We are a components maker with our own production lines and toolroom, and want a first finished product to fill them.
Hobby distributors ask us for a beginner's FPV camera quadcopter drone that streams its picture to a phone.

1. Volume is 50,000 a year, at a factory cost of at most US$25 with battery and camera. Hand work must stay simple.
2. Flying mass is 120 g with battery and camera, and it must lift 10 g more.
3. It hovers for 0.11 h on a charge, at 7.4 V and about 15 W.
4. It takes our stocked 350 mAh pack: 17 x 50 x 11.5 mm, 19 g, on loose leads. The mated 9 A connector measures 6.4 x 3.6 x 18 mm. Owners change packs without tools.
5. It carries our stocked 720p Wi-Fi camera module under the belly: 1.5 W, board 18 x 34 mm, lens barrel 6 mm, and an aerial 3.4 mm thick that hangs down 14 mm. The camera unit comes off without tools.
6. Ready to fly, it fits within 400 x 400 x 120 mm.
7. On a level floor, at least 20 mm stays free under the camera and its aerial. The craft survives bumps and landings at ten times its own weight, even on one side.
8. The blades stay clear of a flat wall when the craft drifts into it at 0.5 m/s.
9. It holds its height with the stick released, and obeys our 2.4 GHz handset at 50 m. A lost signal stops the motors.
10. The pilot can tell nose from tail by day and at dusk. An owner can tell which propeller goes where.
11. Propellers, blade protection, landing gear and motors can be replaced with one small screwdriver.
12. It is used indoors and outdoors, in dry weather only.

**Design reasoning**

**What the brief asks of the air and the floor**

1. **Lift.** I size for 147 g: my piece-by-piece estimate of 137 g, plus the 10 g payload. That is 0.36 N a rotor. For landings, ten times this weight is 14.4 N, and I put all of it on one side.

2. **Large, slow propellers.** Flight time decides the diameter.
   - A 148 mm propeller sweeps 0.0172 m². The air goes through at √(0.36 / (2 × 1.2 × 0.0172)) = 2.95 m/s, so the ideal power is 1.06 W a rotor. I assume blades that are 68 % effective, which makes 1.56 W.
   - Propellers of 75 mm straight on the motors would save the gears, but they double that power. The craft would draw about 26 W and fly 2.59 Wh × 0.8 / 26 W = 0.08 h. That misses the target.
   - Rotors on a 180 mm square leave 32 mm between neighbouring tips. Diagonal pairs turn the same way, so the torques cancel.

**Getting 3.6 mN m from a cheap motor**

3. **Brushed motors.** The cost aim decides this. A brushed 8.5 x 20 mm motor needs one transistor and a diode, while a brushless one needs a three-phase controller. The price is brush wear, so every motor gets a plug.

4. **One 7 to 1 spur stage.** Hover at 4,100 rpm takes 1.56 W / 429 rad/s = 3.6 mN m.
   - The motor gives 0.6 mN m continuously. At 90 % efficiency, 7 to 1 makes 3.8 mN m; 5 to 1 would make only 2.7.
   - At 5,300 rpm, lift rises with speed squared to 245 g and torque to 6.0 mN m. The motor's peak of 1 mN m gives 6.3.
   - Module 0.3 with 9 and 63 teeth puts the centres 10.8 mm apart, so the motor stands upright just inboard of its rotor.

5. **One holder for motor and bearings.** A nylon piece fixes the gear centres, whatever the thin shells do. Two 2 x 5 x 2.5 mm ball bearings sit 13.7 mm apart. The tooth force of 6.0 mN m / (9.45 mm × cos 20°) = 0.68 N loads the lower one sideways with 0.68 × 17.3 / 13.7 = 0.86 N. It also takes the lift, 0.6 N at full throttle.

6. **A drive dog under the propeller.** Torque passes through two flats. The screw from above only holds the hub down, and the spindle stays in its bearings when the propeller is off.

**A body that is light but closed**

7. **Two PP shells with a flat joint.** Tubes in a central body would add joints and threading work. Here each arm is a closed box about 23 x 20 mm at its neck, and nearly everything drops into the lower shell from above. The walls are 0.75 mm, to save mass. Fourteen screws from below close the shells, and bosses nested in collars line them up.

8. **Open slots.** A hovering motor gives 1.7 W. At an assumed efficiency of 52 % it takes 3.3 W, so 1.6 W is heat. Dry use allows slots in the arms and pods, and windows in the motor sleeves.

**Keeping walls off blades and the camera off the floor**

9. **Part rings as guards.** Full rings would be 3.5 times as long, and neighbours would all but touch. Each PP guard covers 103° on three spokes. It runs 6.5° past the square directions, so a flat wall from any side meets a rim first, about 16 mm outside the blade tips.

10. **Two looped skids.** Each hangs on two long pegs, with a screw beside each peg that only keeps it in. On one skid, each leg takes 7.2 N at a lever of 8.1 mm. That is 58 N mm on a 4.3 mm peg, or about 7.5 MPa. The aerial's tip stays 27.8 mm off the floor.

**Pack and camera by hand**

11. **A tail door that carries the connector.** Loose leads need a place to go. Two forks on the door hold the mated pair, and their upper prongs stop the pack against a foam pad. The bay leaves 0.5 mm at each side of the pack, and 1.3 mm above it for swelling.

12. **A snap-on camera case.** Two hooks and two off-centre pegs hold it against foam, and allow one way round only. A three-pin plug in the belly feeds it.

**Control, leads and markings**

13. **One 38 x 41 mm board** carries gyro, barometer, radio and motor drivers. Foam shields the barometer from draught. Full throttle draws 4 × 1 A plus 0.2 A for the camera, under half the connector's 9 A. Four motors stalled on a full pack would draw 4 × 2.4 = 9.6 A, which its 15 A peak allows only for a moment, so the board must hold each to 1.3 A; that limit is to be tested. Motor and lamp leads run inside the arms in clips on the cross ribs. A slide switch on the belly works the transistor that cuts the whole supply.

14. **Red in front.** The front propellers and lamps are red; the rear propellers are black and the rear lamps green. One or two notches under the cap match as many pips on the pod.

**Making it**

- Injection moulding, 17 tools: shells, cage, propellers, caps, guards, skids and gear covers in PP; door and camera case in ABS; holder and pinion in PA6; gear and dog in acetal; lenses in PC. This suits 50,000 a year, and asks for draft and thin, even walls. Red and black pieces share tools.
- Rotor shaft: headed from stainless wire, knurled, then ground for the bearings.
- Foam pads: die cut. Main board: etched and reflowed.
- Bought: motors, bearings, lamps, switch, connectors, pack, camera module, and 32 tapping screws of one diameter.

**Assembly**

1. Press the bearings into the holder and the gear on the shaft. Insert the shaft from below and press on the dog.
2. Press the pinion on the motor, and the motor into its sleeve.
3. Fit lenses, lamps, door, switch, camera socket and battery pad to the lower shell, then the cage.
4. Drop in the four drives, screw down the board and plug in the leads.
5. Close the upper shell and screw it from below.
6. Add gear covers, skids, guards, propellers and caps.
7. Close the camera case, stick on its pad, then clip it on and plug it in.
8. Slide in the pack, stow its connector and shut the door.

For a new motor, take off the propellers, skids and upper shell: 22 screws. Spare motors have to come with the pinion pressed on.

**Check against the brief**

| Need | Verdict |
|---|---|
| 1 Cost | Not costed. Brushed motors, shared tools and assembly from above serve it, but parts, mouldings and hand work must be priced against US$25 before release, and a trial build must show that the hand work is simple |
| 2 Mass 120 g | Missed: about 137 g estimated, to be weighed. The thin shells are still the heaviest mouldings. Before release 17 g must come out of the mouldings, which may cost strength in landings, or you must accept about 137 g |
| 2 Lift 10 g more | To be tested; 245 g of full lift calculated against 147 g |
| 3 Hover | To be tested; motors 4 × 3.3 W, camera 1.5 W, board and lamps 0.7 W make 15.4 W, and 2.59 × 0.8 / 15.4 = 0.13 h |
| 4, 5 Pack and camera | Met for fit, with 0.5 mm at each side of the pack and 0.9 mm round the camera's board, and for the pack, which comes out by hand; the pull that frees the camera's hooks is to be tested |
| 6 Size | Met: 360 x 360 x 108 mm over the guards, within 400 x 400 x 120 mm |
| 7 Floor clearance | Met: 27.8 mm against 20 mm |
| 7 Shock | Missed in bumps: at ten times the weight the guards bend into the blades. Landings are to be tested; in a level landing the pegs' 7.5 MPa is a quarter of the 30 MPa or so at which PP yields, but a tilted one and the thin shell round them are unproven and must be worked out first |
| 8 Wall | To be tested at 0.5 m/s |
| 9 Height hold, radio, lost signal | To be tested |
| 10 Markings | Met by day, by colours, notches and pips; how well the lamps show at dusk is to be tested |
| 11 Repair | Met for access with one cross-head screwdriver, though a motor is slow to reach; the pull that frees the pressed-on hub caps and the pressed-in motors is to be tested |
| 12 Dry use | Met; there are no seals |

I accept neither of two weak spots. In one, hover with the payload uses 3.6 of the 3.8 mN m that the motors can sustain, and both figures rest on assumed efficiencies. The motors' heat must be measured over a whole charge; if it is too much, the craft must get lighter or the motors stronger.

The other: the slender guards save mass, but in a harder bump they bend into the blades, and the board must then stop the motors. By then a blade or a piece of it can have cut someone, so before release the guards must be made stiff enough to stay clear, and the mass they gain be saved elsewhere, as the motors can hardly sustain more. At ten times the weight, two guards share 14.4 N on a flat wall. A spoke then takes 7.2 N at a lever of 25 mm, along some 60 mm of its length. With 1,400 N/mm² for PP and a section of about 10 mm⁴ it gives way by 7.2 × 25² × 60 / (1,400 × 10) = 19 mm, and the rim stands only 16 mm outside the tips. Still to be worked out are the depth of the spokes, their hold on the thin pods, and which walls can give up the 17 g and the guards' gain. The model doesn't have these changes yet: it still has the slender guards, and the 17 g is still in its mouldings.

design.py (build123d, millimetres) builds the pieces and their assembly, and ends with product, the parts list, where each made piece names the folder of its shop programs. Its other words: bodies: what moves as one, the first standing still; joins: how the copies of a body hold; joints: a tree, each at 0 in the pose drawn; after: joints that move first; holds_by: the pair that keeps a setting, or hand, or load; stops: copies that meet at the end of a range; couples: gears, screws, belts and cables; cables: drawn only; order: each copy with the way it comes from, and how far; show: about six seconds of the product at work; comes_out: pulls right out; limbs: a latch, tab or flap that bends as part of its piece; yearly: how many are made in a year; spec: the ratings, loads, sizes and flows of such a product; drives: what moves each axis; tools: tool points with their payload; balances: it walks, flies, swims or balances. Part 1 of 2:

FILE: design.py
import functools
import math
from bisect import bisect

from build123d import *


# Heights in the pieces count from the seam between the shells; u runs out along an arm, v across it.
SEAM = 75
ROTOR_PITCH = 180
REACH = ROTOR_PITCH / math.sqrt(2)
ARMS = (45, -45, -135, 135)  # front right, rear right, rear left, front left
HANDS = (1, -1, 1, -1)  # 1 turns anticlockwise, seen from above
BLADE_ANGLES = (75, -3, -25, 2)
WALL = 0.75  # shells, cage and gear covers, in PP
THICK = 1.0  # small ABS mouldings
DRAFT = 0.6
SHUT_OFF = 3  # draft where a mould's halves shut on each other
PLAY = 0.2
LEAD_IN = 0.35
UP, DOWN = (Align.CENTER, Align.CENTER, Align.MIN), (Align.CENTER, Align.CENTER, Align.MAX)

# Body: each row is a section from a point u on the arm's ridge to a point u, v on the seam,
# with its fullness above and below the seam, and the lean of its upper wall.
WAIST, POD_R = 37, 15
BODY_ROWS = [
    (0, WAIST / math.sqrt(2), WAIST / math.sqrt(2), 5, 8, 17),
    (1.5, 31, 21.8, 5, 8, 17),
    (7, 37, 18, 5, 6.5, 16),
    (18, 44.5, 15.5, 4.8, 4.5, 14),
    (35, 54, 13.8, 4.5, 3.4, 11),
    (56, 66, 12.6, 4, 3, 9),
    (76, 80, 11.8, 3.6, 2.8, 7),
    (93, 94, 11.7, 3.5, 2.8, 6),
    (106, 106, 12.6, 3.6, 2.8, 5),
    (117, 117, 14.3, 3.8, 2.9, 4),
    (REACH, REACH, POD_R, 4, 3, 4),
]
SECTIONS = {1: (0, 0.5, 1, 1.5, 2, 2.5, *range(3, 11)), -1: (0, 0.5, 1, 1.4, 1.8, 2.15, 2.45, 2.75, 3, 3.25, 3.5, 3.75, 4, 4.3, 4.6, 5, 5.5, *range(6, 11))}  # the rows that are lofted, above and below the seam
SECTION_STEPS = {1: 10, -1: 16}
CROWN = [(0, 20.5), (20, 19.6), (38, 17.2), (55, 14.3), (72, 11.7), (90, 10.2), (108, 10), (122, 10.4), (150, 10.4)]  # height by distance from the centre
BELLY = [(0, 15.5), (38, 14.8), (55, 12.4), (72, 10.6), (90, 9.8), (104, 10), (122, 12), (150, 12)]  # depth likewise
HUMP = (4.6, 22, 10, 28)  # height, half width, centre y, half length
BAY_DEPTH, BAY_FLAT, BAY_BLEND, BELLY_LEAN = 21, 11, 30, 2
UPPER_VENTS = (69, 5, 3.2, 8.6, 4.4)  # middle u, count, pitch, inner v, sill height
LOWER_VENTS = (112, 3, 3.0, 10, -4.5)
VENT_W = 1.3

# Screws in plastic
SCREW_D, CLEAR_D, BOSS_D, WELL_D = 1.7, 1.9, 3.4, 3.6
PILOT_D = 0.8 * SCREW_D  # at its mouth
SHELL_SCREW, BOARD_SCREW = 6, 10
UNDER_HEAD = 1.2
NECK_U, NECK_V = 105.5, 5.5  # two screws through each holder's ears
SOCKET_U, SOCKET_Z = 50, -14.5  # one screw above each skid peg
FLANK_X = 30.5  # two screws beside the bay
SPRUE_Y = 18  # the sprue's foot on the belly
RIB_U, TAB_U = (40, 62), (42, 60, 88)
CLIP_W, CLIP_Z, CLIP_TOP = 1.2, -4.6, -1.4  # a slot on each cross rib pinches the arm's leads

# Drive: 8520 coreless motor, one spur stage of 7 to 1, MR52 bearings
MODULE, PINION_TEETH, GEAR_TEETH, SHIFT, BACKLASH = 0.3, 9, 63, 0.3, 0.1
CENTRES = MODULE * (PINION_TEETH + GEAR_TEETH) / 2
RATIO = GEAR_TEETH / PINION_TEETH
MOTOR_D, MOTOR_L, MOTOR_SHAFT, MOTOR_Z = 8.5, 20, 1, -6.9
SHAFT_D, SHAFT_Z, SHAFT_L, KNURL_L = 2, -12, 28.5, 4
STEM_D, STEM_Z = 1.7, SHAFT_Z + SHAFT_L - KNURL_L  # the shaft's upper end is thinner, so that its knurl passes the bearings
DOG_D, DOG_FLATS, DOG_STEP, DOG_TOP, DOG_PLAY = 3.7, 3, 17, 23, 0.06  # the drive dog: across its top and its flats, where these begin and end, its play in the hub
DOG_BELT = 11.4  # the dog is widest, parted and gated here, in the free gap between pod and hub
BEARING_D, BEARING_W = 5, 2.5
HOLDER_Z, HOLDER_TOP, TUBE_D, SLEEVE_TOP, EAR = -7.7, 8.5, 6.4, 7.7, 1
GEAR_Z, GEAR_W, PINION_Z, PINION_W = -11.2, 2.3, -11.6, 3.4
TIGHT, PINION_TIGHT = 0.05, 0.02
CRUSH, CRUSH_R = 0.1, 0.35  # how far the holder's ribs stand into motor and bearings, and their radius
END_PLAY, SHAFT_HOLE = 0.3, 4.5
TOWER_D, TOWER_LONG, TOWER_TOP = 11, 12.6, 16.2
COVER_R, COVER_TAIL, COVER_Z, COVER_SEAT = 11, 4.2, -13.5, HOLDER_Z
COVER_BARBS, BARB_ANGLE, COVER_BARB, COVER_SLOT_Z = (0, 115, -115), 20, 0.5, -10.4
FOOT_W, FOOT_V, FOOT_TIP, FOOT_Z = 1.6, 11.8, 13.3, -5  # the holder's stepped feet: thickness, the ends of both steps, the upper step's sole
WINDOW_X, WINDOW_W, WINDOW_TOP = -0.7, 4.4, 5.2  # cooling windows in the motor's sleeve

# Propeller: radius, leading edge ahead of the axis, chord, pitch angle, thickness
BLADE = [(2, 2.8, 5.6, 2, 1.4), (5, 3, 6.8, 10, 1.4), (10, 3.3, 11, 23, 1.3), (16, 3.7, 17, 25, 1.2), (24, 4, 21, 23, 1.1), (36, 3.8, 18.6, 19, 1), (50, 3.4, 15, 15, 0.9), (64, 3, 11.5, 12, 0.85), (71, 2.6, 9.4, 11, 0.8), (74, 1.6, 5, 10, 0.8)]
BLADE_Z, CAMBER, DROOP = 25.2, 0.045, 1.5
BLADE_NOSE, BLADE_TAIL, BLADE_EDGE = 0.1, 0.25, 0.3  # the parts of the chord that are rounded and tapered, and the trailing edge's thickness
HUB_D, HUB_Z, CAP_D, CAP_Z, CAP_H = 6, 12.5, 9.4, 26, 5
CAP_SEAT, CAP_GRIP = 6.6, 2.2
HAND_MARKS = {-1: 1, 1: 2}  # one or two notches under the cap, and as many pips on its pod, tell which propeller goes where

# Guard: each spoke row is radius, height of its middle, depth, width
SPOKE = [(13, 5.75, 3.9, 2.5), (17, 5.7, 4.3, 2.4), (26, 5.5, 5.2, 2.1), (42, 6, 4.9, 1.8), (58, 8.2, 4.3, 1.6), (72, 12.6, 3.8, 1.5), (81, 19, 3.2, 1.5), (86.4, 26.2, 2.7, 1.5), (88.6, 30.6, 1.6, 1.4)]
SPOKE_ANGLES = (-37, 0, 37)
RIM_R, RIM_Z, RIM_W, RIM_H, RIM_ANGLE = 89, 31, 1.9, 4.5, 51.5
ROOT_R, ROOT_Z, ROOT_H, ROOT_ANGLE = 10.2, 3.6, 4.2, 45
GUARD_SCREW_R, GUARD_PEG_ANGLE, GUARD_SEAT = 12.4, 26, 6

# Skid: half of the loop from its pad down; each row is x, y, height over the floor, width, depth
SOCKET_XY = SOCKET_U / math.sqrt(2)
PAD, PAD_X = (16, 8, 1.6), -1
SKID_BAR = 3.8
SKID = [(36.5, SOCKET_XY, SEAM + SOCKET_Z - 0.7, 9.5, 4), (39, 36, 51, 6.6, 3.8), (41.3, 36.8, 41, 5, 3.4), (42.6, 37.6, 31, 4.4, 3.2), (43.2, 38.3, 21, 4.4, 3.2), (43.5, 38.6, 11.5, 4.4, 3.4), (43.5, 36.6, 4.8, 4.4, SKID_BAR), *((43.5, y, SKID_BAR / 2, 4.4, SKID_BAR) for y in (30, 20, 10, 0))]
CHANNEL = [(1, 0), (0.92, 0.55), (0.58, 0.91), (0, 1), (-0.55, 0.96), (-0.92, 0.83), (-0.97, 0.53), (-0.72, 0.37), (-0.42, 0.27), (-0.3, 0)]  # half its section, open to the inner side, in half widths and depths
PEG_D, PEG_L, PAD_SCREW_X = 4.2, 8, -6  # a long peg in a screw's well takes each leg's bending, and a screw in the pad's forked end keeps it in
SKID_SCREWS = [(x * (SOCKET_XY + PAD_SCREW_X), y * SOCKET_XY) for x in (1, -1) for y in (1, -1)]

# Lamps
LENS_U, LENS_L, LENS_W, LENS_Z, LENS_SEAT, LENS_WALL = 86, 24, 7, -10.6, -8, 1.1
LED_D, LED_Z = 3, -5

# Battery door and bay
DOOR_T, KNUCKLE, DOOR_WAY = 1.4, 3.6, 3.5  # it slides back into the doorway by DOOR_WAY
DOOR_W, DOOR_TOP, DOOR_CORNER, LATCH_W, NOTCH_W, NOTCH_Z = 27, -4.9, 3, 8, 11, -9.3
HINGE_Y, HINGE_Z, HINGE_D, HINGE_X, DOOR_OPEN, SILL_Y = -32.8, -18.2, 1.6, 15.6, 145, -30.2
HINGE_SEAT_R = (HINGE_D + PLAY) / 2
CATCH_Y, CATCH_Z, BEND_Y, LATCH_T, LATCH_BARB, LATCH_PRESS = -34.4, DOOR_TOP + PLAY, -26.6, 1.1, 0.9, 7.5
LEDGE_T = 2.2  # the latch's finger ledge, which lands on the tongue's lower arm and so ends its travel
SHUT_STOP, SHUT_STOP_W = (11.9, -35.85, -6.6), 1.2  # the nose and the lower edge of two ribs on the cage, which back the shut door
BATTERY, BATTERY_Y, BATTERY_Z = (17, 50, 11.5), 1.6, -17.4
PACK_REAR, PACK_FRONT = BATTERY_Y - BATTERY[1] / 2, BATTERY_Y + BATTERY[1] / 2
BAY_PLAY, BAY_SWELL = 0.5, 1.3  # room at each side of the pack, and over it for a tenth of swelling
GUIDE_H, RAIL_X, FLARE_Y, FLARE_L = 4, 5, -27.2, 10  # the guides flare out to the jambs, and the rails ramp down to the floor
PACK_PAD, PACK_SQUEEZE, PACK_TAB = (21, 7, 3), 1, (8, 10.5, 0.2)  # the foam at the pack's nose, and the pull tab at its tail
STOP_Y = PACK_FRONT + PACK_PAD[2] - PACK_SQUEEZE
POWER_SOCKET, POWER_GRIP, POWER_Y, POWER_Z = (6.4, 3.6, 10), 8, -31.2, -13.1  # BT2.0 pair on loose leads, stowed across the door
POWER_LONG = POWER_SOCKET[2] + POWER_GRIP
FORK_X, FORK_W = 6.6, 2.4  # two forks on the door hold that pair, and their upper prongs are the pack's rear stop
SWITCH, SWITCH_PINS, SWITCH_LUG, SWITCH_KNOB, SWITCH_TRAVEL = (3.7, 8.5, 3.5), 2.5, 3.5, (1.5, 1.5, 4), 2  # SS-12D00 G4 slide switch
CAMERA_SOCKET, CRADLE_X, CRADLE_Z = (4.4, 7, 4.4), 22.3, -13.4  # three pins at 1.25 mm pitch
CRADLES = ((CRADLE_X, SWITCH, (6, 11), (2.1, 2.1 + SWITCH_TRAVEL)), (-CRADLE_X, CAMERA_SOCKET, CAMERA_SOCKET[:2], (3, 5)))  # place, part, recess in the belly, slot

# Main board on the cage
BOARD, BOARD_Y, BOARD_CORNER, BOARD_Z = (38, 41, 0.8), -3, 2, -1
CAGE, CAGE_Z = (37, 34), BATTERY_Z + BATTERY[2] + BAY_SWELL
PROPS = [(way * x, y) for way in (1, -1) for x, y in ((CRADLE_X, 0), (14.2, HINGE_Y + 0.6))]  # where the upper shell backs the cage
POSTS = [(x, y) for x in (-16.3, 16.3) for y in (-14.7, 14.7)]
SOCKET, TRIPLE_SOCKET = (3.2, 4.25, 4.2), (3.2, 5.5, 4.2)  # PicoBlade 53047-0210 and -0310, two and three pins at 1.25 mm pitch
MOTOR_SOCKET = (4.5, 4.2, 1.55)  # Pico-EZmate 78171-0002, two pins at 1.2 mm pitch
CORNERS = ((1, 1), (1, -1), (-1, -1), (-1, 1))
MOTOR_SOCKETS = [(15.8 * x, 9.2 * y) for x, y in CORNERS]
LAMP_SOCKETS = [(16.3 * x, 2.9 * y) for x, y in CORNERS]
SWITCH_HEADER, CAMERA_HEADER = (11.6, 0), (-11.6, 0)
WIRE_PADS = {"BAT+": (10.2, -21.6), "BAT-": (10.2, -18.6), "ANT": (-5.7, 15.8)}
SUPPLY_D, SUPPLY_BEND = 1.2, 3.7  # 24 AWG silicone lead, and the radius of its bends
BAROMETER, FOAM, FOAM_WINDOW = (4.6, 1), (9.2, 9.2, 1.5), 3.2

# Camera
CAMERA, CAMERA_Y, CAMERA_Z = (22, 38, 10), -2, -31.5
MOUNT = (25, 52, 1)  # the raised rim round the camera's seat
RISER, HOOK_Y, HOOK_W, HOOK_BARB, HOOK_RAMP = (17, 22), 14, 4, 0.6, 0.1
CAMERA_PAD, CAMERA_GAP = (15, 20, 2), 1.3  # foam on the riser, and the gap that squeezes it
CAMERA_PEGS, CAMERA_PEG_D = ((2, 5.5), (2, -5.5)), 2.6  # off centre, so that it goes on one way only
CAMERA_VENTS = (7, 3.2, 2.2)  # in each side: count, pitch, and height from the seam
CARD, CARD_PLAY, CARD_PROUD = (11, 15, 1), 0.3, 1.5  # microSD card
CAMERA_SCREWS, CAMERA_BOARD_Z, CAMERA_LEAD_Y, BARREL_D = ((4, -3), (-4, 7)), -1.7, 2, 6
AERIAL_D, AERIAL_L, AERIAL_Y, AERIAL_FIN = 3.4, 14, -11.5, 17


@functools.cache
def slopes(table):
    rates = [[(q - p) / (b[0] - a[0]) for p, q in zip(a, b)] for a, b in zip(table, table[1:])]
    return [rates[0], *([2 * p * q / (p + q) if p * q > 0 else 0 for p, q in zip(a, b)] for a, b in zip(rates, rates[1:])), rates[-1]]


def along(table, s):
    """The values of a table at s, on a smooth curve that never overshoots them."""
    k = min(max(bisect([row[0] for row in table], s) - 1, 0), len(table) - 2)
    step = table[k + 1][0] - table[k][0]
    t, ends = (s - table[k][0]) / step, zip(table[k], table[k + 1], *slopes(tuple(table))[k : k + 2])
    return [a + t * t * (3 - 2 * t) * (b - a) + t * (1 - t) * step * ((1 - t) * p - t * q) for a, b, p, q in ends][1:]


def on_arm(arm, u, v, z=0):
    c, s = math.cos(math.radians(arm)), math.sin(math.radians(arm))
    return (u * c - v * s, u * s + v * c, z)


def height(x, y, side):
    """How far the crown (side 1) or the belly (side -1) stands off the seam."""
    if side > 0:
        rise, wide, middle, long = HUMP
        return along(CROWN, math.hypot(x, y))[0] + rise * math.exp(-((x / wide) ** 2) - ((y - middle) / long) ** 2)
    depth = along(BELLY, math.hypot(x, y))[0]
    t = min(max((BAY_BLEND - abs(x)) / (BAY_BLEND - BAY_FLAT), 0), 1)
    return depth + (BAY_DEPTH - depth) * (t - math.sin(math.tau * t) / math.tau)


def section(row, arm, wing, side, wall):
    """Half a section of the skin, from the ridge to the seam, set in by wall."""

    def point(s, turn):
        ridge, u, v, above, below, lean = along([(k, *r) for k, r in enumerate(BODY_ROWS)], s)
        start, end = Vector(on_arm(arm, ridge, 0)), Vector(on_arm(arm, u, wing * v))
        n = above if side > 0 else below if wing * math.sin(math.radians(2 * arm)) > 0 else min(below, 4)  # the flanks are rounder than nose and tail
        size = (abs(math.cos(turn)) ** n + abs(math.sin(turn)) ** n) ** (1 / n)
        out, up = math.sin(turn) / size, math.cos(turn) / size
        inward = math.tan(math.radians(lean if side > 0 else BELLY_LEAN)) * up * height(end.X, end.Y, side) / (end - start).length
        p = start + (end - start) * out * (1 - inward)
        return Vector(p.X, p.Y, side * up * height(p.X, p.Y, side))

    across = (point(row, math.pi / 2) - point(row, 0)).cross(Vector(0, 0, 1)).normalized()
    top, steps = point(row, 0), SECTION_STEPS[side]
    slope = math.hypot(*(100 * (height(top.X + dx, top.Y + dy, side) - abs(top.Z)) for dx, dy in ((0.01, 0), (0, 0.01))))
    points = [top - Vector(0, 0, side * wall * math.hypot(1, slope))]
    for turn in (k * math.pi / (2 * steps) for k in range(1, steps + 1)):
        onward = point(row + 0.01, turn) - point(row - 0.01, turn) if 0 < row < len(BODY_ROWS) - 1 else across * wing
        normal = onward.cross(point(row, turn + 0.01) - point(row, turn - 0.01)).normalized() * (wing * side)
        flat = normal - across * normal.dot(across)
        points.append(point(row, turn) - flat * (wall / flat.dot(normal)))
    points[-1] = Vector(points[-1].X, points[-1].Y, 0)
    if wall:  # a room runs on past the seam
        points[-1] += (points[-1] - points[-2]) * (0.5 / abs(points[-2].Z))
    ways = [(point(row, 0.01) - top) * (50 * math.pi / steps), points[-1] - points[-2]]
    return Edge.make_spline(points, ways, parameters=list(range(steps + 1)), scale=False)


@functools.cache
def skin(side, wall=0.0):
    """The body above (1) or below (-1) the seam: four lofted arms, each closed by half a round pod. With wall: the room inside."""
    faces = []
    for arm in (ARMS[0], ARMS[1]):
        sections = [[section(row, arm, wing, side, wall) for wing in (1, -1)] for row in SECTIONS[side]]
        pod = Axis(on_arm(arm, REACH, 0), (0, 0, 1))
        half = [*Shell.make_loft([Wire([left.reversed(), right]) for left, right in sections]).faces(), Face.revolve(sections[-1][1], 180, pod)]
        faces += half + [f.mirror(Plane.YZ) for f in half]
    top = Shell(faces)
    rim = [e for e in top.edges() if side * (e @ 0.5).Z < 0.01]
    return Solid(Shell([*top.faces(), Face(Wire(rim))])).fix()


def pin(d, tip, root, x=0, y=0):
    """A drafted boss or cored hole along z, d across at its tip."""
    long = abs(tip - root)
    return Solid.make_cone(d / 2 + long * math.tan(math.radians(DRAFT)), d / 2, long, Plane((x, y, root), z_dir=(0, 0, tip - root)))


def pilot(end, mouth, x=0, y=0):
    """A cored hole for a tapping screw, narrowing from its mouth."""
    return pin(PILOT_D - 2 * abs(end - mouth) * math.tan(math.radians(DRAFT)), end, mouth, x, y)


def lead_in(d, mouth, way, x=0, y=0):
    """The cone that opens a hole of diameter d at its mouth, which faces up (1) or down (-1)."""
    return Solid.make_cone(d / 2 - 0.1, d / 2 + 2 * LEAD_IN, 3 * LEAD_IN + 0.15, Plane((x, y, mouth - way * (1.5 * LEAD_IN + 0.15)), z_dir=(0, 0, way)))


def drafted(outline, tip, root, draft=DRAFT):
    """An outline in the XY plane, drawn from root to tip with draft."""
    prism = Solid.extrude(Pos(0, 0, root) * outline, (0, 0, tip - root))
    return prism.draft(prism.faces().filter_by(Plane.XY, reverse=True), Plane((0, 0, root), z_dir=(0, 0, tip - root)), draft)


def rib(long, wide, tip, root, x=0, y=0, corner=0, draft=DRAFT):
    """A drafted rib or pocket along z, long in x and wide in y at its tip."""
    grow = abs(tip - root) * math.tan(math.radians(draft))
    face = Face.make_rect(long + 2 * grow, wide + 2 * grow)
    return drafted(Pos(x, y) * (face.fillet_2d(corner + grow, face.vertices()) if corner else face), tip, root, draft)


def sector(inner, outer, angle):
    a, b = ([Vector(on_arm(turn, r, 0)) for turn in (-angle, 0, angle)] for r in (inner, outer))
    return Face(Wire([Edge.make_three_point_arc(*a), Edge.make_line(a[2], b[2]), Edge.make_three_point_arc(*b[::-1]), Edge.make_line(b[0], a[0])]))


def teardrop(grow=0.0):
    """The outline round main gear and pinion."""
    big, small = COVER_R + grow, COVER_TAIL + grow
    turn = math.degrees(math.acos((small - big) / CENTRES))
    a = [Vector(on_arm(t, big, 0)) for t in (-turn, 0, turn)]
    b = [Vector(on_arm(t, small, 0)) - Vector(CENTRES, 0) for t in (turn, 180, -turn)]
    return Face(Wire([Edge.make_three_point_arc(*a), Edge.make_line(a[2], b[0]), Edge.make_three_point_arc(*b), Edge.make_line(b[2], a[0])]))


def bar(centre, a, b):
    """A bar's section, between an ellipse and a rectangle, with the half axes a and b."""
    turns = [(math.cos(k * math.pi / 6), math.sin(k * math.pi / 6)) for k in range(12)]
    return Wire([Edge.make_spline([centre + (a * c + b * s) / (abs(c) ** 3 + abs(s) ** 3) ** (1 / 3) for c, s in turns], periodic=True, parameters=list(range(13)))])


def stations(rows, each):
    """Rows with others between them, and the way that the rows run at each."""
    table = [(k, *row) for k, row in enumerate(rows)]
    return [(along(table, k / each), [q - p for p, q in zip(along(table, k / each - 0.01), along(table, k / each + 0.01))]) for k in range(each * (len(rows) - 1) + 1)]


def on_arms(*solids, u=0):
    return [Rot(0, 0, arm) * Pos(u, 0, 0) * solid for arm in ARMS for solid in solids]


def vents(middle, count, pitch, inner, sill):
    return on_arms(*(rib(VENT_W, 8, sill, math.copysign(16, sill), middle + (k - (count - 1) / 2) * pitch, wing * (inner + 4), draft=1) for k in range(count) for wing in (1, -1)))


NECK_SCREWS = [on_arm(arm, NECK_U, v)[:2] for arm in ARMS for v in (NECK_V, -NECK_V)]
PEG_SCREWS, FLANK_SCREWS = [on_arm(arm, SOCKET_U, 0)[:2] for arm in ARMS], [(FLANK_X, 0), (-FLANK_X, 0)]
BODY_SCREWS = PEG_SCREWS + FLANK_SCREWS
WELLS = ((NECK_SCREWS, WELL_D, -EAR), (PEG_SCREWS, PEG_D, 0), (FLANK_SCREWS, WELL_D, 0))  # places, bore, and the top of their bosses
GUARD_PEGS = [on_arm(turn, GUARD_SCREW_R, 0)[:2] for turn in (GUARD_PEG_ANGLE, -GUARD_PEG_ANGLE)]
TOWER_X = -CENTRES - (TOWER_LONG - TOWER_D) / 2


def upper_openings():
    """Vents, shaft holes and the pilots of the guard screws."""
    return vents(*UPPER_VENTS) + on_arms(pin(SHAFT_HOLE, HOLDER_TOP - 1, 13), pilot(0, ROOT_Z + 1, GUARD_SCREW_R), u=REACH)


@functools.cache
def upper_outside():
    with BuildPart() as tower:
        add(rib(TOWER_LONG, TOWER_D, TOWER_TOP, 5, TOWER_X, corner=4.6, draft=1.5))
        fillet(tower.edges().group_by(Axis.Z)[-1], 0.8)
        add(rib(TOWER_LONG, TOWER_D, 11.5, 9.3, TOWER_X, corner=4.6, draft=42))  # its foot blends into the pod
    with BuildPart() as body:
        add(skin(1))
        add(on_arms(tower.part, u=REACH))
        for arm, hand in zip(ARMS, HANDS):
            add([pin(1.2, TOWER_TOP + 0.2, TOWER_TOP - 0.2, *on_arm(arm, REACH + TOWER_X - 2 * k, 0)[:2]) for k in range(HAND_MARKS[hand])])
        add(on_arms(drafted(sector(ROOT_R - 0.4, POD_R + 2, ROOT_ANGLE + 2), ROOT_Z, 13, 1), u=REACH), mode=Mode.SUBTRACT)  # rebates for the guards
        add(on_arms(*(pin(2, ROOT_Z + 2, ROOT_Z - 0.3, *at) for at in GUARD_PEGS), u=REACH))
        add(upper_openings(), mode=Mode.SUBTRACT)
    return body.part


def nested_boss():
    """A boss whose chamfered end finds its collar in the lower shell."""
    with BuildPart() as boss:
        add(pin(BOSS_D, LEAD_IN, 24))
        with Locations((0, 0, LEAD_IN)):
            Cone(BOSS_D / 2 - 2.5 * LEAD_IN, BOSS_D / 2, 3 * LEAD_IN, align=DOWN)
    return boss.part


@functools.cache
def upper_room():
    with BuildPart() as room:
        add(skin(1, WALL))
        add(on_arms(rib(TOWER_LONG - 2 * WALL, TOWER_D - 2 * WALL, TOWER_TOP - WALL, 4, TOWER_X, corner=4.6 - WALL, draft=1.5), u=REACH))
        add(on_arms(drafted(sector(ROOT_R - 0.4 - WALL, POD_R + 2, ROOT_ANGLE + 7), ROOT_Z - WALL, 13, 1), u=REACH), mode=Mode.SUBTRACT)
        add(on_arms(pin(BOSS_D + 0.8, -1, 4, GUARD_SCREW_R), pin(TUBE_D + 2.1, HOLDER_TOP - 1.5, 12), u=REACH), mode=Mode.SUBTRACT)
        add(on_arms(pin(TUBE_D + PLAY, HOLDER_TOP, 5) + lead_in(TUBE_D + PLAY, HOLDER_TOP - 1.5, -1), u=REACH))  # seats for the holders
        add(on_arms(rib(0.7, 5, MOTOR_Z + MOTOR_L + PLAY, TOWER_TOP, 2 - CENTRES), u=REACH), mode=Mode.SUBTRACT)  # fingers that keep the motors down
        add([pin(BOSS_D, -1, 24, *at) for at in NECK_SCREWS] + [pin(2, -1, 24, *at) for at in PROPS], mode=Mode.SUBTRACT)
        add([Pos(at) * nested_boss() for at in BODY_SCREWS], mode=Mode.SUBTRACT)
        add([pilot(7.5, -0.4, *at) for at in NECK_SCREWS] + [pilot(10.5, -0.4, *at) for at in BODY_SCREWS])
    return room.part


def make_upper_shell():
    with BuildPart() as shell:
        add(upper_outside())
        add(upper_room(), mode=Mode.SUBTRACT)
    return shell.part


def door_outline(gap, front):
    """The door seen from behind, drawn forward to y = front."""
    half, top = DOOR_W / 2 + gap, DOOR_TOP + gap
    with BuildPart() as prism:
        with BuildSketch(Plane.XZ.offset(-front)) as outline:
            Polygon((half - 0.2, top), (0.2 - half, top), (-half - 0.15, -25), (half + 0.15, -25), align=None)
            fillet(outline.vertices().group_by(Axis.Y)[-1], DOOR_CORNER + gap)
        extrude(amount=15, dir=(0, -1, 0))
    return prism.part


@functools.cache
def lower_openings():
    """All that opens to the outside: vents, gear and lens windows, screw wells, the doorway, the switch's and the camera's slots."""
    with BuildPart() as doorway:
        with BuildSketch(Plane.XZ.offset(WALL - CATCH_Y)):
            with Locations((0, CATCH_Z - 0.8)):
                Ellipse(NOTCH_W / 2, 3.7)
        extrude(amount=6)
        add(door_outline(PLAY, SILL_Y))
    holes = [doorway.part, *vents(*LOWER_VENTS), *on_arms(drafted(teardrop(0.15), COVER_SEAT + 0.5, -14), u=REACH)]
    holes += on_arms(rib(LENS_L, LENS_W, LENS_SEAT + 0.5, -13, LENS_U, corner=3))
    for screws, bore, top in WELLS:
        holes += [pin(bore, top - UNDER_HEAD, -20, *at) + pin(CLEAR_D, top, -4, *at) for at in screws]
    holes += [pilot(SOCKET_Z + 5.4, SOCKET_Z - 0.4, *at) for at in SKID_SCREWS]
    holes += [pin(CAMERA_PEG_D + 0.08, 1.5 - BAY_DEPTH, -23, x, CAMERA_Y + y) for x, y in CAMERA_PEGS]
    for x, _, recess, slot in CRADLES:
        holes.append(rib(*recess, CRADLE_Z - WALL, -23, x, corner=1) + rib(*slot, CRADLE_Z + 0.5, -16, x))
    return holes + [rib(HOOK_W + 2 * PLAY, 1.9, -19, -23, 0, CAMERA_Y + way * (HOOK_Y - 0.4)) for way in (1, -1)]


def hinge_pad():
    """A low swelling under the belly, which carries the wall round the seat of one of the door's pegs."""
    with BuildPart() as pad:
        with BuildSketch(Plane.YZ.offset(DOOR_W / 2)):
            with Locations((HINGE_Y + DOOR_WAY / 2, HINGE_Z)):
                SlotCenterToCenter(DOOR_WAY, 2 * (HINGE_SEAT_R + WALL))
        extrude(amount=HINGE_X + PLAY + WALL - DOOR_W / 2)
        fillet(pad.edges().group_by(Axis.X)[-1], WALL)
    return pad.part


@functools.cache
def lower_outside():
    with BuildPart() as body:
        add(skin(-1))
        add([rib(PAD[0] - 2, PAD[1] - 1.5, SOCKET_Z, -11, x * (SOCKET_XY + PAD_X), y * SOCKET_XY, corner=3.1, draft=15) for x, y in CORNERS])  # seats for the skids
        wide, long, high = MOUNT
        add(rib(wide, long, -BAY_DEPTH - high, 2 - BAY_DEPTH, 0, CAMERA_Y, corner=2) - rib(wide - 2, long - 2, 3 - BAY_DEPTH, -BAY_DEPTH - 2, 0, CAMERA_Y, corner=1))
        add(pin(3.4, -BAY_DEPTH - high - 0.1, 0.4 - BAY_DEPTH, 0, SPRUE_Y))
        add([hinge_pad(), hinge_pad().mirror(Plane.YZ)])
        add(lower_openings(), mode=Mode.SUBTRACT)
    return body.part


def half_width(u):
    return along([row[1:3] for row in BODY_ROWS], u)[0]


def locators():
    """Collars that nest the upper shell's bosses, and tabs inside its rim."""
    collars = [pin(WELL_D + 2 * WALL, 1, 0, *at) - pin(BOSS_D + PLAY, 0, 2, *at) - lead_in(BOSS_D + PLAY, 1.1, 1, *at) for at in BODY_SCREWS]
    return collars + on_arms(*(rib(WALL, 1.2, 1, -1, u, wing * (half_width(u) - 2)) for u in TAB_U for wing in (1, -1)))


def wire_clip(u):
    """A blade on a cross rib, with a flared slot."""
    with BuildPart() as clip:
        add(rib(0.7, CLIP_W + 2.2, CLIP_TOP, -18, u))
        with BuildSketch(Plane.YZ.offset(u)):
            half = [(CLIP_W / 2 - 0.02, CLIP_Z), (CLIP_W / 2 + 0.02, CLIP_TOP - 0.7), (CLIP_W / 2 + LEAD_IN, CLIP_TOP)]
            Polygon(*half, *((-v, z) for v, z in half[::-1]), align=None)
        extrude(amount=1, both=True, mode=Mode.SUBTRACT)
    return clip.part


def holder_seat():
    """A block on the pod's wall, with a flared slot for one of the holder's feet."""
    top, slot = FOOT_Z + 2, FOOT_W / 2 + 0.04
    with BuildPart() as seat:
        add(rib(FOOT_W + 2, 4, top, COVER_SEAT - 1, 0, FOOT_V + 2.12))
        with BuildSketch(Plane.XZ):
            half = [(slot, FOOT_Z), (slot + 0.03, top - 0.6), (slot + LEAD_IN, top)]
            Polygon(*half, *((-u, z) for u, z in half[::-1]), align=None)
        extrude(amount=-20, mode=Mode.SUBTRACT)
    return seat.part


def hinge_seat(way):
    """An open slot for one of the door's pegs, rounded to the peg at its rear end."""
    with BuildPart() as seat:
        add(rib(3, 2 * HINGE_SEAT_R + DOOR_WAY, HINGE_Z - HINGE_SEAT_R, -12, way * (HINGE_X - 1.3), HINGE_Y + DOOR_WAY / 2))
        fillet(seat.edges().group_by(Axis.Z)[0].sort_by(Axis.Y)[0], HINGE_SEAT_R)
    return seat.part


def battery_bay(floor):
    """Ramped rails, flared guides that end in a pocket for the pad, and an end wall that two gussets brace against the nose."""
    guide, jamb, top, end = BATTERY[0] / 2 + BAY_PLAY + 0.05, DOOR_W / 2 + 0.45, BATTERY_Z + GUIDE_H, STOP_Y - PACK_PAD[2]
    with BuildPart() as rail:
        add(rib(0.7, STOP_Y - SILL_Y, BATTERY_Z, floor, 0, (STOP_Y + SILL_Y) / 2 + 0.4))
        with BuildSketch(Plane.YZ):
            Polygon((SILL_Y - 1, -BAY_DEPTH), (SILL_Y + 1, -BAY_DEPTH), (FLARE_Y + FLARE_L, BATTERY_Z), (FLARE_Y + FLARE_L, 0), (SILL_Y - 1, 0), align=None)
        extrude(amount=1, both=True, mode=Mode.SUBTRACT)
    pad = PACK_PAD[0] / 2
    pocket = [(guide + 0.8, end - 0.9), (pad + 0.9, end - 0.9), (pad + 0.9, STOP_Y + 0.4), (pad, STOP_Y + 0.4), (pad, end)]
    side = Face(Wire.make_polygon([(jamb - 0.1, FLARE_Y), (jamb + 0.9, FLARE_Y), (guide + 0.8, FLARE_Y + FLARE_L + 0.3), *pocket, (guide - 0.1, end), (guide - 0.1, FLARE_Y + FLARE_L)]))
    with BuildPart() as bay:
        add(rib(2 * pad + 2, WALL, BATTERY_Z + PACK_PAD[1] + 1, floor, 0, STOP_Y + WALL / 2 + 0.05))
        add([rib(0.7, 10, BATTERY_Z + PACK_PAD[1], floor, way * RAIL_X, STOP_Y + 5.4) for way in (1, -1)])
        with GridLocations(2 * RAIL_X, 1, 2, 1):
            add(rail.part)
        add([drafted(outline, top, floor) for outline in (side, side.mirror(Plane.YZ))])
    return bay.part


@functools.cache
def lower_room():
    floor = -23
    with BuildPart() as room:
        add(skin(-1, WALL))
        # screw bosses, ribs with their wire clips, and seats for gear covers, holders and lenses
        add([pin(bore + 2 * WALL + 0.02, top, floor, *at) for screws, bore, top in WELLS for at in screws], mode=Mode.SUBTRACT)
        add([pin(BOSS_D, SOCKET_Z + 5.4 + WALL, floor, *at) for at in SKID_SCREWS], mode=Mode.SUBTRACT)
        add(on_arms(*(rib(0.7, 40, 2.5 - along(BELLY, u)[0], -18, u) + wire_clip(u) for u in RIB_U)), mode=Mode.SUBTRACT)
        add(on_arms(*(rib(WALL + 0.1, 4, 0, -16, u, wing * (half_width(u) - 0.7)) for u in TAB_U for wing in (1, -1))), mode=Mode.SUBTRACT)
        add(on_arms(drafted(teardrop(1.5), COVER_SEAT, -14), u=REACH), mode=Mode.SUBTRACT)
        add(on_arms(*(Rot(0, 0, turn) * holder_seat() for turn in (0, 180)), u=REACH), mode=Mode.SUBTRACT)
        add(on_arms(rib(LENS_L + 2 * WALL, LENS_W + 2 * WALL, LENS_SEAT, -13, LENS_U, corner=3 + WALL)), mode=Mode.SUBTRACT)
        # the battery's bay and the board's posts
        add(battery_bay(floor), mode=Mode.SUBTRACT)
        add([pin(BOSS_D, CAGE_Z, floor, *at) for at in POSTS], mode=Mode.SUBTRACT)
        add([pilot(CAGE_Z - 10, CAGE_Z + 0.4, *at) for at in POSTS])
        # cradles for the switch and the camera's socket
        add([rib(recess[0] + 1.8, recess[1] + 1.8, CRADLE_Z, floor, x) + rib(size[0] + 1.7, size[1] + 1.7, CRADLE_Z + 2.5, CRADLE_Z, x) for x, size, recess, _ in CRADLES], mode=Mode.SUBTRACT)
        add([rib(size[0] + PLAY, size[1] + PLAY, CRADLE_Z, -8, x) for x, size, *_ in CRADLES])
        # the latch's catch, and seats for the door's pegs
        add(Pos(0, CATCH_Y - 2, CATCH_Z / 2 - 0.9) * Box(NOTCH_W + 2 * WALL, 4, -CATCH_Z, mode=Mode.PRIVATE), mode=Mode.SUBTRACT)
        for way in (1, -1):
            add(rib(3.2, 10.5, HINGE_Z + 2, floor, way * (HINGE_X - 0.2), HINGE_Y + 0.85), mode=Mode.SUBTRACT)
            add(hinge_seat(way))
    return room.part


def make_lower_shell():
    with BuildPart() as shell:
        add(lower_outside())
        add(lower_room(), mode=Mode.SUBTRACT)
        add(locators())
    return shell.part


LATCH_LOW, LATCH_GAP = NOTCH_Z - LATCH_T, 1.5
LATCH_ROOT = NOTCH_Z + LATCH_GAP


def latch_taper():
    return Rot(-90, 0, 0) * rib(LATCH_W, 30, -23, -44)


def latch_flare():  # the tongue's lower arm widens toward the door
    return Rot(-90, 0, 0) * rib(LATCH_W, 30, BEND_Y + 1, -44, draft=SHUT_OFF)


def make_door():
    with BuildPart() as latch:  # a folded spring tongue with a finger ledge, and a barb whose face follows its swing
        with BuildSketch(Plane.YZ):
            with BuildLine():
                Polyline((BEND_Y, LATCH_LOW), (-WAIST + 0.8, LATCH_LOW - 0.12), (-WAIST + 0.8, NOTCH_Z - 0.12), (BEND_Y, NOTCH_Z))
                ThreePointArc((BEND_Y, NOTCH_Z), (BEND_Y + LATCH_GAP / 2, NOTCH_Z + LATCH_GAP / 2), (BEND_Y, LATCH_ROOT))
                ledge, barb = DOOR_TOP - 0.5, CATCH_Z + LATCH_BARB
                Polyline((BEND_Y, LATCH_ROOT), (CATCH_Y, ledge - LEDGE_T), (-WAIST, ledge - LEDGE_T + 0.04), (-WAIST, ledge - 0.05), (CATCH_Y - 0.15, ledge), (CATCH_Y + 0.35, barb), (CATCH_Y + 0.75, barb - 0.01), (CATCH_Y + 3.8, ledge - 0.6), (BEND_Y, LATCH_ROOT + LATCH_T))
                ThreePointArc((BEND_Y, LATCH_ROOT + LATCH_T), (BEND_Y + LATCH_GAP / 2 + LATCH_T, NOTCH_Z + LATCH_GAP / 2), (BEND_Y, LATCH_LOW))
            make_face()
        extrude(amount=LATCH_W, both=True)
        add(latch_taper() + latch_flare().split(Plane.XY.offset(NOTCH_Z + LATCH_GAP / 2), Keep.BOTTOM), mode=Mode.INTERSECT)
    with BuildPart() as knuckles:
        for x in (DOOR_W / 2 - KNUCKLE, -1 - DOOR_W / 2):
            with BuildSketch(Plane.YZ.offset(x)):
                with Locations((HINGE_Y - 4, HINGE_Z)):
                    SlotCenterToCenter(8, 2.4)
            extrude(amount=KNUCKLE + 1)
    with BuildPart() as fork:  # its slot narrows inward and grips the battery's connector
        back, low, high = POWER_Y - POWER_SOCKET[0] / 2, POWER_Z - POWER_SOCKET[1] / 2, POWER_Z + POWER_SOCKET[1] / 2
        with BuildSketch(Plane.YZ):
            Polygon((-WAIST - 1, low - 1.2), (POWER_Y + 2, low - 1), (POWER_Y + 2, low - 0.3), (POWER_Y + 1.4, low - 0.03), (back, low + 0.02), (back, high - 0.02), (PACK_REAR, high + 0.09), (PACK_REAR, high + 1.9), (-WAIST - 1, high + 2.05), align=None)
        extrude(amount=FORK_W, both=True)
        add(Rot(-90, 0, 0) * rib(FORK_W - 0.2, 60, PACK_REAR + 1, -WAIST - 2), mode=Mode.INTERSECT)
    cheek = Rot(-90, 0, 0) * rib(1.3, 1.6, POWER_Y + 1, -WAIST - 2)  # one at each end of the connector, under its leads
    with BuildPart() as door:
        add(door_outline(0, HINGE_Y + 2))
        add(skin(-1), mode=Mode.INTERSECT)
        add(Pos(0, HINGE_Y + 1.1, 0) * Box(40, 4, 60, mode=Mode.PRIVATE) - knuckles.part, mode=Mode.SUBTRACT)
        add(skin(-1, DOOR_T) - knuckles.part, mode=Mode.SUBTRACT)
        with Locations((0, -WAIST, NOTCH_Z - 0.1)):
            Box(NOTCH_W, 8, 8, align=UP, mode=Mode.SUBTRACT)
        add(latch.part)
        add([Pos(way * FORK_X, 0, 0) * fork.part & skin(-1, DOOR_T / 2) for way in (1, -1)])
        add([Pos(way * (POWER_LONG / 2 + 0.75), 0, low) * cheek & skin(-1, DOOR_T / 2) for way in (1, -1)])
        for way in (1, -1):
            with Locations(Plane((way * (DOOR_W / 2 - 1), HINGE_Y, HINGE_Z), z_dir=(way, 0, 0))):
                Cylinder(HINGE_D / 2, HINGE_X - DOOR_W / 2 + 1, align=UP)
    return door.part


def make_cage():
    top, rail = CAGE_Z + WALL, HINGE_X - 0.9
    with BuildPart() as cage:
        with BuildSketch(Plane.XY.offset(CAGE_Z)):
            RectangleRounded(*CAGE, 2)
            RectangleRounded(2 * CRADLE_X + 4.4, 7, 0.8)
            with Locations(*[(way * (rail - 1.2), HINGE_Y + 6.75) for way in (1, -1)]):
                RectangleRounded(4.8, 20.9, 0.8)
            with Locations((0, STOP_Y)):
                RectangleRounded(4, STOP_Y - CAGE[1] / 2 + 2, 0.8, align=(Align.CENTER, Align.MAX))
            with Locations(WIRE_PADS["BAT+"], WIRE_PADS["BAT-"]):  # a fork under each pad grips the supply lead, and takes its pull off the solder
                RectangleRounded(3, 3.6, 0.5)
                SlotCenterPoint((-1, 0), (0, 0), SUPPLY_D, mode=Mode.SUBTRACT)
            with GridLocations(16, 1, 2, 1):
                RectangleRounded(12, 23, 2, mode=Mode.SUBTRACT)
        extrude(amount=WALL)
        add([pin(BOSS_D + 0.2, BOARD_Z, top, *at) for at in POSTS] + [pin(2.4, -0.05, top, *at) for at in PROPS])
        add([pin(CLEAR_D, CAGE_Z, BOARD_Z, *at) for at in POSTS], mode=Mode.SUBTRACT)
        add(rib(2.2, WALL, BATTERY_Z + PACK_PAD[1] + 0.05, CAGE_Z, 0, STOP_Y - 1))  # a finger that keeps the battery's pad in its slot
        # blades that trap the switch and the camera's socket, outboard of their terminals
        add([rib(WALL, 5, CRADLE_Z + size[2] + 0.05, CAGE_Z, x + math.copysign(1.4, x)) for x, size, *_ in CRADLES])
        # legs that close the seats of the door's pegs from above, and fill the gap by which they came in
        add([rib(1.3, 1.7, HINGE_Z + HINGE_D / 2 + 0.1, CAGE_Z, way * rail, HINGE_Y + 0.25) for way in (1, -1)])
        add([rib(1.1, DOOR_WAY - PLAY, HINGE_Z - 0.6, CAGE_Z, way * rail, HINGE_Y + (HINGE_D + DOOR_WAY) / 2) for way in (1, -1)])
        # ribs from those legs to the door's upper corners, which stop it when it is shut
        nose, root = Vector(SHUT_STOP[:2]), Vector(rail, HINGE_Y + 0.25)
        stop = Plane((nose + root) / 2, x_dir=root - nose, z_dir=(0, 0, 1)) * rib((root - nose).length + SHUT_STOP_W, SHUT_STOP_W, SHUT_STOP[2], CAGE_Z, corner=0.55)
        add([stop, stop.mirror(Plane.YZ)])
    return cage.part


def crush_rib(floor, mouth):
    """It runs out in a cone before the seat's mouth."""
    way = math.copysign(1, mouth - floor)
    with BuildPart() as bead:
        with BuildSketch(Plane.XZ):
            Polygon((0, floor - 0.2 * way), (CRUSH_R, floor - 0.2 * way), (CRUSH_R, mouth - 0.8 * way), (0.03, mouth - 0.2 * way), (0, mouth - 0.2 * way), align=None)
        revolve(axis=Axis.Z)
    return bead.part


def motor_windows(grow=0.0):
    """Open downward, between the sleeve's floor ring and its top ring, so that the air in the arm reaches the motor's can."""
    return [rib(WINDOW_W + 2 * grow, 3, WINDOW_TOP + grow, HOLDER_Z - 1, WINDOW_X - CENTRES, wing * 4.9) for wing in (1, -1)]


def make_holder():
    middle, sleeve = -EAR / 2, MOTOR_D + 1.8
    with BuildPart() as holder:
        for x, d, top in ((0, TUBE_D, HOLDER_TOP), (-CENTRES, sleeve, SLEEVE_TOP)):  # bearing tube and motor sleeve
            with BuildSketch(Plane.XZ.shift_origin((x, 0, 0))):
                Polygon((0, HOLDER_Z), (d / 2, HOLDER_Z), (d / 2 + 0.15, middle), (d / 2, top - 0.5), (d / 2 - 0.2, top), (0, top), align=None)
            revolve(axis=Axis((x, 0, 0), (0, 0, 1)))
        with BuildSketch(Plane.YZ.offset(-2)):  # the web between them
            Polygon((-0.4, HOLDER_Z + 1), (0.4, HOLDER_Z + 1), (0.5, middle), (0.4, 5), (-0.4, 5), (-0.5, middle), align=None)
        extrude(amount=5, dir=(-1, 0, 0))
        add(rib(0.7, 2 * FOOT_V - 1, HOLDER_Z, -0.2))  # the bridge over the gear, on two stepped feet
        for wing in (1, -1):
            add(rib(FOOT_W - 0.06, 1.2, HOLDER_Z, -0.2, 0, wing * (FOOT_V - 0.6)))
            add(rib(FOOT_W, FOOT_TIP - FOOT_V + 1.2, FOOT_Z, -0.2, 0, wing * (FOOT_TIP + FOOT_V - 1.2) / 2))
        with BuildSketch(Plane.XY.offset(-EAR)):
            ears = [Vector(NECK_U - REACH, wing * NECK_V) for wing in (1, -1)]
            for ear in ears:
                root = Vector(-CENTRES - 2.5, math.copysign(1.2, ear.Y))
                SlotCenterPoint((ear + root) / 2, ear, 4.6)
            with Locations(*ears):
                Circle(CLEAR_D / 2, mode=Mode.SUBTRACT)
        extrude(amount=EAR)
        with BuildSketch(Plane.XZ):  # two bearing seats with lead-ins
            seat, bore = BEARING_D / 2 + 0.03, BEARING_D / 2 - 0.45
            Polygon((0, HOLDER_Z), (seat + 0.15, HOLDER_Z), (seat, HOLDER_Z + 0.3), (seat, HOLDER_Z + BEARING_W), (bore + 0.12, HOLDER_Z + BEARING_W), (bore, HOLDER_TOP - BEARING_W), (seat, HOLDER_TOP - BEARING_W), (seat, HOLDER_TOP - 0.3), (seat + 0.15, HOLDER_TOP), (0, HOLDER_TOP), align=None)
        revolve(axis=Axis.Z, mode=Mode.SUBTRACT)
        with BuildSketch(Plane.XZ.shift_origin((-CENTRES, 0, 0))):  # the motor's seat
            seat = MOTOR_D / 2 + 0.02
            Polygon((0, HOLDER_Z), (2.5, HOLDER_Z), (2.5, MOTOR_Z), (seat, MOTOR_Z), (seat + 0.15, SLEEVE_TOP), (0, SLEEVE_TOP), align=None)
        revolve(axis=Axis((-CENTRES, 0, 0), (0, 0, 1)), mode=Mode.SUBTRACT)
        add(motor_windows(), mode=Mode.SUBTRACT)
        for x, d, floor, mouth in ((-CENTRES, MOTOR_D, MOTOR_Z, SLEEVE_TOP), (0, BEARING_D, HOLDER_Z + BEARING_W, HOLDER_Z), (0, BEARING_D, HOLDER_TOP - BEARING_W, HOLDER_TOP)):
            with Locations((x, 0)):  # three straight crush ribs centre and grip each of them
                with PolarLocations(d / 2 - CRUSH + CRUSH_R, 3, 60):
                    add(crush_rib(floor, mouth))
    return holder.part


def teeth(count, shift, addendum, dedendum, thinned=0):
    """Involute teeth of 20 degrees, one of them on +x. Wheel and pinion mesh with their centres 0.1 out either way."""
    pitch, pressure = MODULE * count / 2, math.radians(20)
    base, tip, root = pitch * math.cos(pressure), pitch + MODULE * (addendum + shift), pitch - MODULE * (dedendum - shift)
    involute = lambda a: math.tan(a) - a
    half = lambda r: math.degrees((MODULE * (math.pi / 2 + 2 * shift * math.tan(pressure)) - thinned) / (2 * pitch) + involute(pressure) - involute(math.acos(min(base / r, 1))))
    start, edges = max(base, root), []
    flank = [start, (start + tip) / 2, tip]
    for k in range(count):
        turn, then = 360 * k / count, 360 * (k + 1) / count
        up, down = ([on_arm(turn + way * half(r), r, 0) for r in flank] for way in (-1, 1))
        gap = [on_arm(turn + half(start), root, 0), on_arm(then - half(start), root, 0)]
        floor = [down[0], *gap, on_arm(then - half(start), start, 0)] if root < base else gap
        edges += [Edge.make_three_point_arc(*up), Edge.make_line(up[2], down[2]), Edge.make_three_point_arc(*down[::-1]), *(Edge.make_line(a, b) for a, b in zip(floor, floor[1:]))]
    return Face(Wire(edges))


def make_main_gear():
    top = GEAR_Z + GEAR_W
    with BuildPart() as gear:
        extrude(Pos(0, 0, GEAR_Z) * teeth(GEAR_TEETH, -SHIFT, 0.85, 1.35, BACKLASH), amount=GEAR_W, dir=(0, 0, 1))
        add([pin(16.2, GEAR_Z + 0.7, GEAR_Z - 1), pin(16.2, top - 0.7, top + 1)], mode=Mode.SUBTRACT)
        add([pin(3.6, HOLDER_Z - 0.05, GEAR_Z + 1), pin(3.6, SHAFT_Z, GEAR_Z + 1)])
        with Locations((0, 0, GEAR_Z)):
            with PolarLocations(5.1, 6):
                Cylinder(1.8, 8, mode=Mode.SUBTRACT)
            Cylinder((SHAFT_D - TIGHT) / 2, 10, mode=Mode.SUBTRACT)
        chamfer(gear.edges().filter_by(GeomType.CIRCLE).group_by(Axis.Z)[-1].sort_by(SortBy.RADIUS)[0], 0.15)
    return gear.part

def make_pinion():
    with BuildPart() as pinion:
        extrude(Pos(0, 0, PINION_Z) * teeth(PINION_TEETH, SHIFT, 1, 1.2), amount=PINION_W, dir=(0, 0, 1))
        with Locations((0, 0, PINION_Z)):
            Cylinder((MOTOR_SHAFT - PINION_TIGHT) / 2, 10, mode=Mode.SUBTRACT)
    return pinion.part


def shaft_profile(stock=0.0):
    """Half the shaft's section, with stock on the part that is ground for the bearings."""
    r, stem, top = (SHAFT_D - 0.01) / 2, STEM_D / 2, SHAFT_Z + SHAFT_L
    journal = [(r, SHAFT_Z + KNURL_L), (r + stock, SHAFT_Z + KNURL_L + 0.1)] if stock else []
    return [(0, SHAFT_Z), (r - 0.15, SHAFT_Z), (r, SHAFT_Z + 0.3), *journal, (r + stock, STEM_Z - 0.3), (stem, STEM_Z), (stem, top - 0.3), (stem - 0.15, top), (0, top)]


def make_shaft():
    with BuildPart() as shaft:  # knurled under the gear and under the drive dog
        with BuildSketch(Plane.XZ):
            Polygon(*shaft_profile(), align=None)
        revolve(axis=Axis.Z)
    return shaft.part


def dog_head(play, root):
    """The drive dog's outside, or with play the hub's bore: a slim cone with two flats."""
    with BuildPart() as head:
        add(pin(DOG_D + play, DOG_TOP, root))
        add([rib(6, 2, DOG_STEP + 5 * play, DOG_TOP + 1, 0, way * ((DOG_FLATS + play) / 2 + 1.07)) for way in (1, -1)], mode=Mode.SUBTRACT)
    return head.part


def make_dog():  # it keeps the spindle in its bearings and drives the propeller
    foot, bore, stem = HOLDER_TOP + END_PLAY, (SHAFT_D - TIGHT) / 2, (STEM_D - TIGHT) / 2
    with BuildPart() as dog:
        add(dog_head(0, DOG_BELT))
        chamfer(dog.edges().group_by(Axis.Z)[-1], 0.25)
        belt = dog.part.bounding_box().max.X
        with BuildSketch(Plane.XZ):
            Polygon((0, foot), (1.6, foot), (belt - 0.03, foot + 0.6), (belt, DOG_BELT), (0, DOG_BELT), align=None)
        revolve(axis=Axis.Z)
        with BuildSketch(Plane.XZ):
            end = SHAFT_Z + SHAFT_L + PLAY
            Polygon((0, foot), (bore + 0.25, foot), (bore, foot + 0.3), (bore, STEM_Z - 0.25), (stem, STEM_Z + 0.05), (stem, end), (0, end), align=None)
        revolve(axis=Axis.Z, mode=Mode.SUBTRACT)
        add(pilot(end - 0.1, DOG_TOP), mode=Mode.SUBTRACT)
    return dog.part


def camber_line(r, hand):
    """Leading edge, middle and trailing edge of the blade at radius r, and its thickness there."""
    lead, chord, pitch, thick = along(BLADE, r)
    front = Vector(r, hand * lead, BLADE_Z - DROOP * (r / BLADE[-1][0]) ** 2)
    back = front - Vector(0, hand * math.cos(math.radians(pitch)), math.sin(math.radians(pitch))) * chord
    return front, (front + back) / 2 + Vector(0, 0, CAMBER * chord * min(r / 10, 1)), back, thick


def aerofoil(r, hand):
    """The blade's section at radius r: a round nose, and two faces that taper to the trailing edge."""
    front, middle, back, thick = camber_line(r, hand)
    arch, places = middle - (front + back) / 2, [0.025, 0.06, 0.1, 0.25, 0.45, 0.65, 0.78, 0.9, 1]

    def point(s, way):
        nose, tail = max(1 - s / BLADE_NOSE, 0), max(1 - (1 - s) / BLADE_TAIL, 0)
        half = math.sqrt(1 - nose**2) * (thick - (thick - BLADE_EDGE) * tail**2) / 2
        return front + (back - front) * s + arch * 4 * s * (1 - s) + Vector(0, 0, way * half)

    top, under = ([point(s, way) for s in places] for way in (1, -1))
    return Face(Wire([Edge.make_spline(top, parameters=places), Edge.make_line(top[-1], under[-1]), Edge.make_spline(under, parameters=places), Edge.make_three_point_arc(under[0], front, top[0])]))


def make_propeller(hand):
    with BuildPart() as blade:
        loft([aerofoil(r, hand) for (r, *_), _ in stations(BLADE, 2)])
    top = CAP_Z + CAP_GRIP
    with BuildPart() as propeller:
        with BuildSketch(Plane.XZ):
            Polygon((DOG_D / 2 + 0.45, HUB_Z), (HUB_D / 2, HUB_Z), (HUB_D / 2 + 0.15, CAP_Z - 2.6), (CAP_D / 2 - 0.1, CAP_Z - 1.6), (CAP_D / 2, CAP_Z), (0, CAP_Z), (0, HUB_Z + 0.6), (DOG_D / 2, HUB_Z + 0.6), align=None)
        revolve(axis=Axis.Z)
        with PolarLocations(0, 2):
            add(blade.part)
        with BuildSketch(Plane.XZ):  # a plain spigot for the cap
            Polygon((0, CAP_Z), (CAP_SEAT / 2, CAP_Z), (CAP_SEAT / 2, top - 0.4), (CAP_SEAT / 2 - 0.2, top), (0, top), align=None)
        revolve(axis=Axis.Z)
        with PolarLocations(CAP_SEAT / 2, HAND_MARKS[hand]):
            add(rib(3, 1.4, top - 0.8, top + 1), mode=Mode.SUBTRACT)
        # the bore for the drive dog, and the well of the screw that draws the hub down on it
        add(dog_head(DOG_PLAY, HUB_Z), mode=Mode.SUBTRACT)
        add([pin(CAP_SEAT - 2, CAP_Z - 0.9, top), pin(WELL_D, DOG_TOP + UNDER_HEAD, CAP_Z), pin(CLEAR_D, DOG_TOP - 1, CAP_Z)], mode=Mode.SUBTRACT)
    return propeller.part


def make_cap():
    outer, inner = CAP_D / 2, CAP_SEAT / 2 + 0.05
    with BuildPart() as cap:
        with BuildSketch(Plane.XZ):
            with BuildLine():
                Polyline((inner - 0.03, CAP_Z + CAP_GRIP), (inner, CAP_Z + 0.3), (inner + 0.2, CAP_Z), (outer, CAP_Z))
                Spline((outer, CAP_Z), (0.72 * outer, CAP_Z + 0.76 * CAP_H), (0, CAP_Z + CAP_H), tangents=((-0.03, 1), (-1, 0)))
                Line((0, CAP_Z + CAP_H), (0, CAP_Z + CAP_H - 1))
                TangentArc((0, CAP_Z + CAP_H - 1), (inner - 0.03, CAP_Z + CAP_GRIP), tangent=(1, 0))
            make_face()
        revolve(axis=Axis.Z)
        with PolarLocations(CAP_SEAT / 2 - CRUSH + CRUSH_R, 6, 30):  # crush ribs grip the spigot
            add(crush_rib(CAP_Z + CAP_GRIP + 0.2, CAP_Z))
    return cap.part


def make_guard():
    sections = []
    for (r, z, deep, wide), (out, up, *_) in stations(SPOKE, 2):
        sections.append(Face(bar(Vector(r, 0, z), Vector(-up, 0, out).normalized() * deep / 2, Vector(0, wide / 2, 0))))
    with BuildPart() as spoke:
        loft(sections)
    with BuildPart() as bead:
        with BuildSketch(Plane.XZ):
            Polygon((0, -2.2), (1.9, -2.2), (2, 0), (1.9, 2.2), (0, 2.2), align=None)
        revolve(axis=Axis.Z)
        fillet(bead.edges().filter_by(GeomType.CIRCLE).filter_by(lambda e: abs(e.arc_center.Z) > 1), 1.2)
    with BuildPart() as guard:
        with BuildSketch(Plane.XZ.rotated((0, 0, -ROOT_ANGLE))) as root:
            middle = ROOT_Z + ROOT_H / 2
            Polygon((ROOT_R + 0.1, ROOT_Z), (POD_R + 0.4, ROOT_Z), (POD_R + 0.5, middle), (POD_R + 0.3, ROOT_Z + ROOT_H), (ROOT_R + 0.1, ROOT_Z + ROOT_H + 0.4), (ROOT_R, middle), align=None)
        revolve(axis=Axis.Z, revolution_arc=2 * ROOT_ANGLE)
        revolve(Face(Rot(0, 0, -RIM_ANGLE) * bar(Vector(RIM_R, 0, RIM_Z), Vector(0, 0, RIM_H / 2), Vector(RIM_W / 2, 0, 0))), Axis.Z, 2 * RIM_ANGLE)
        for turn in SPOKE_ANGLES:
            add(spoke.part, rotation=(0, 0, turn))
        for turn in (RIM_ANGLE, -RIM_ANGLE):  # the rim ends in beads that turn inward
            add(Rot(0, 0, turn) * Pos(RIM_R - 0.7, 0, RIM_Z) * bead.part)
        add([pin(2 + PLAY, ROOT_Z + 2.6, ROOT_Z - 1, *at) for at in GUARD_PEGS], mode=Mode.SUBTRACT)
        add(pin(WELL_D - 0.2, GUARD_SEAT, 10, GUARD_SCREW_R) + pin(CLEAR_D, ROOT_Z - 1, 8, GUARD_SCREW_R), mode=Mode.SUBTRACT)
    return guard.part


def make_skid():
    rows = SKID + [(x, -y, *rest) for x, y, *rest in SKID[-2::-1]]
    path = [(Vector(x, y, z), Vector(wide / 2, 0, 0), Vector(0, -up, on).normalized() * deep / 2) for (x, y, z, wide, deep), (_, on, up, *_) in stations(rows, 2)]
    outline = CHANNEL + [(a, -b) for a, b in CHANNEL[-2:0:-1]]
    top = SEAM + SOCKET_Z
    with BuildPart() as pad:
        with BuildSketch(Plane.XY.offset(top + 1)):
            with Locations((PAD_X, 0)):
                Ellipse(PAD[0] / 2, PAD[1] / 2)
            with Locations((PAD_SCREW_X - 3, 0)):
                SlotCenterToCenter(6, CLEAR_D, mode=Mode.SUBTRACT)
        extrude(amount=-PAD[2] - 2)
        with BuildSketch(Plane.XZ):  # drafted toward its ends
            Polygon((0, top), (-10, top - 0.1), (-10, top - PAD[2] + 0.1), (0, top - PAD[2]), (10, top - PAD[2] + 0.1), (10, top - 0.1), align=None)
        extrude(amount=5, both=True, mode=Mode.INTERSECT)
        bore = PEG_D + 2 * (-UNDER_HEAD - SOCKET_Z - PEG_L) * math.tan(math.radians(DRAFT))  # the well's, at the peg's tip
        add(pin(bore - 0.15, top + PEG_L, top - 1))
        chamfer(pad.edges().group_by(Axis.Z)[-1], 0.4)
    with BuildPart() as skid:
        loft([Face(Wire([Edge.make_spline([centre + across * a + deep * b for a, b in outline], periodic=True, parameters=list(range(len(outline) + 1)))])) for centre, across, deep in path])
        with Locations(*[(SOCKET_XY, way * SOCKET_XY) for way in (1, -1)]):
            add(pad.part)
    return skid.part


def cover_slots(grow=0.0):
    """Slots that free each barb's tongue, and a notch in the tail for a blade to lever the cover off."""
    beside = [Rot(0, 0, turn + way * (BARB_ANGLE / 2 + 3.4)) * rib(3, 1.1 + 2 * grow, COVER_SLOT_Z - grow, 0, COVER_R - 0.4, draft=1.5) for turn in COVER_BARBS for way in (1, -1)]
    return [*beside, rib(3, 3 + 2 * grow, COVER_Z + 1.3 - grow, 0, -CENTRES - COVER_TAIL + 0.4, draft=1.5)]
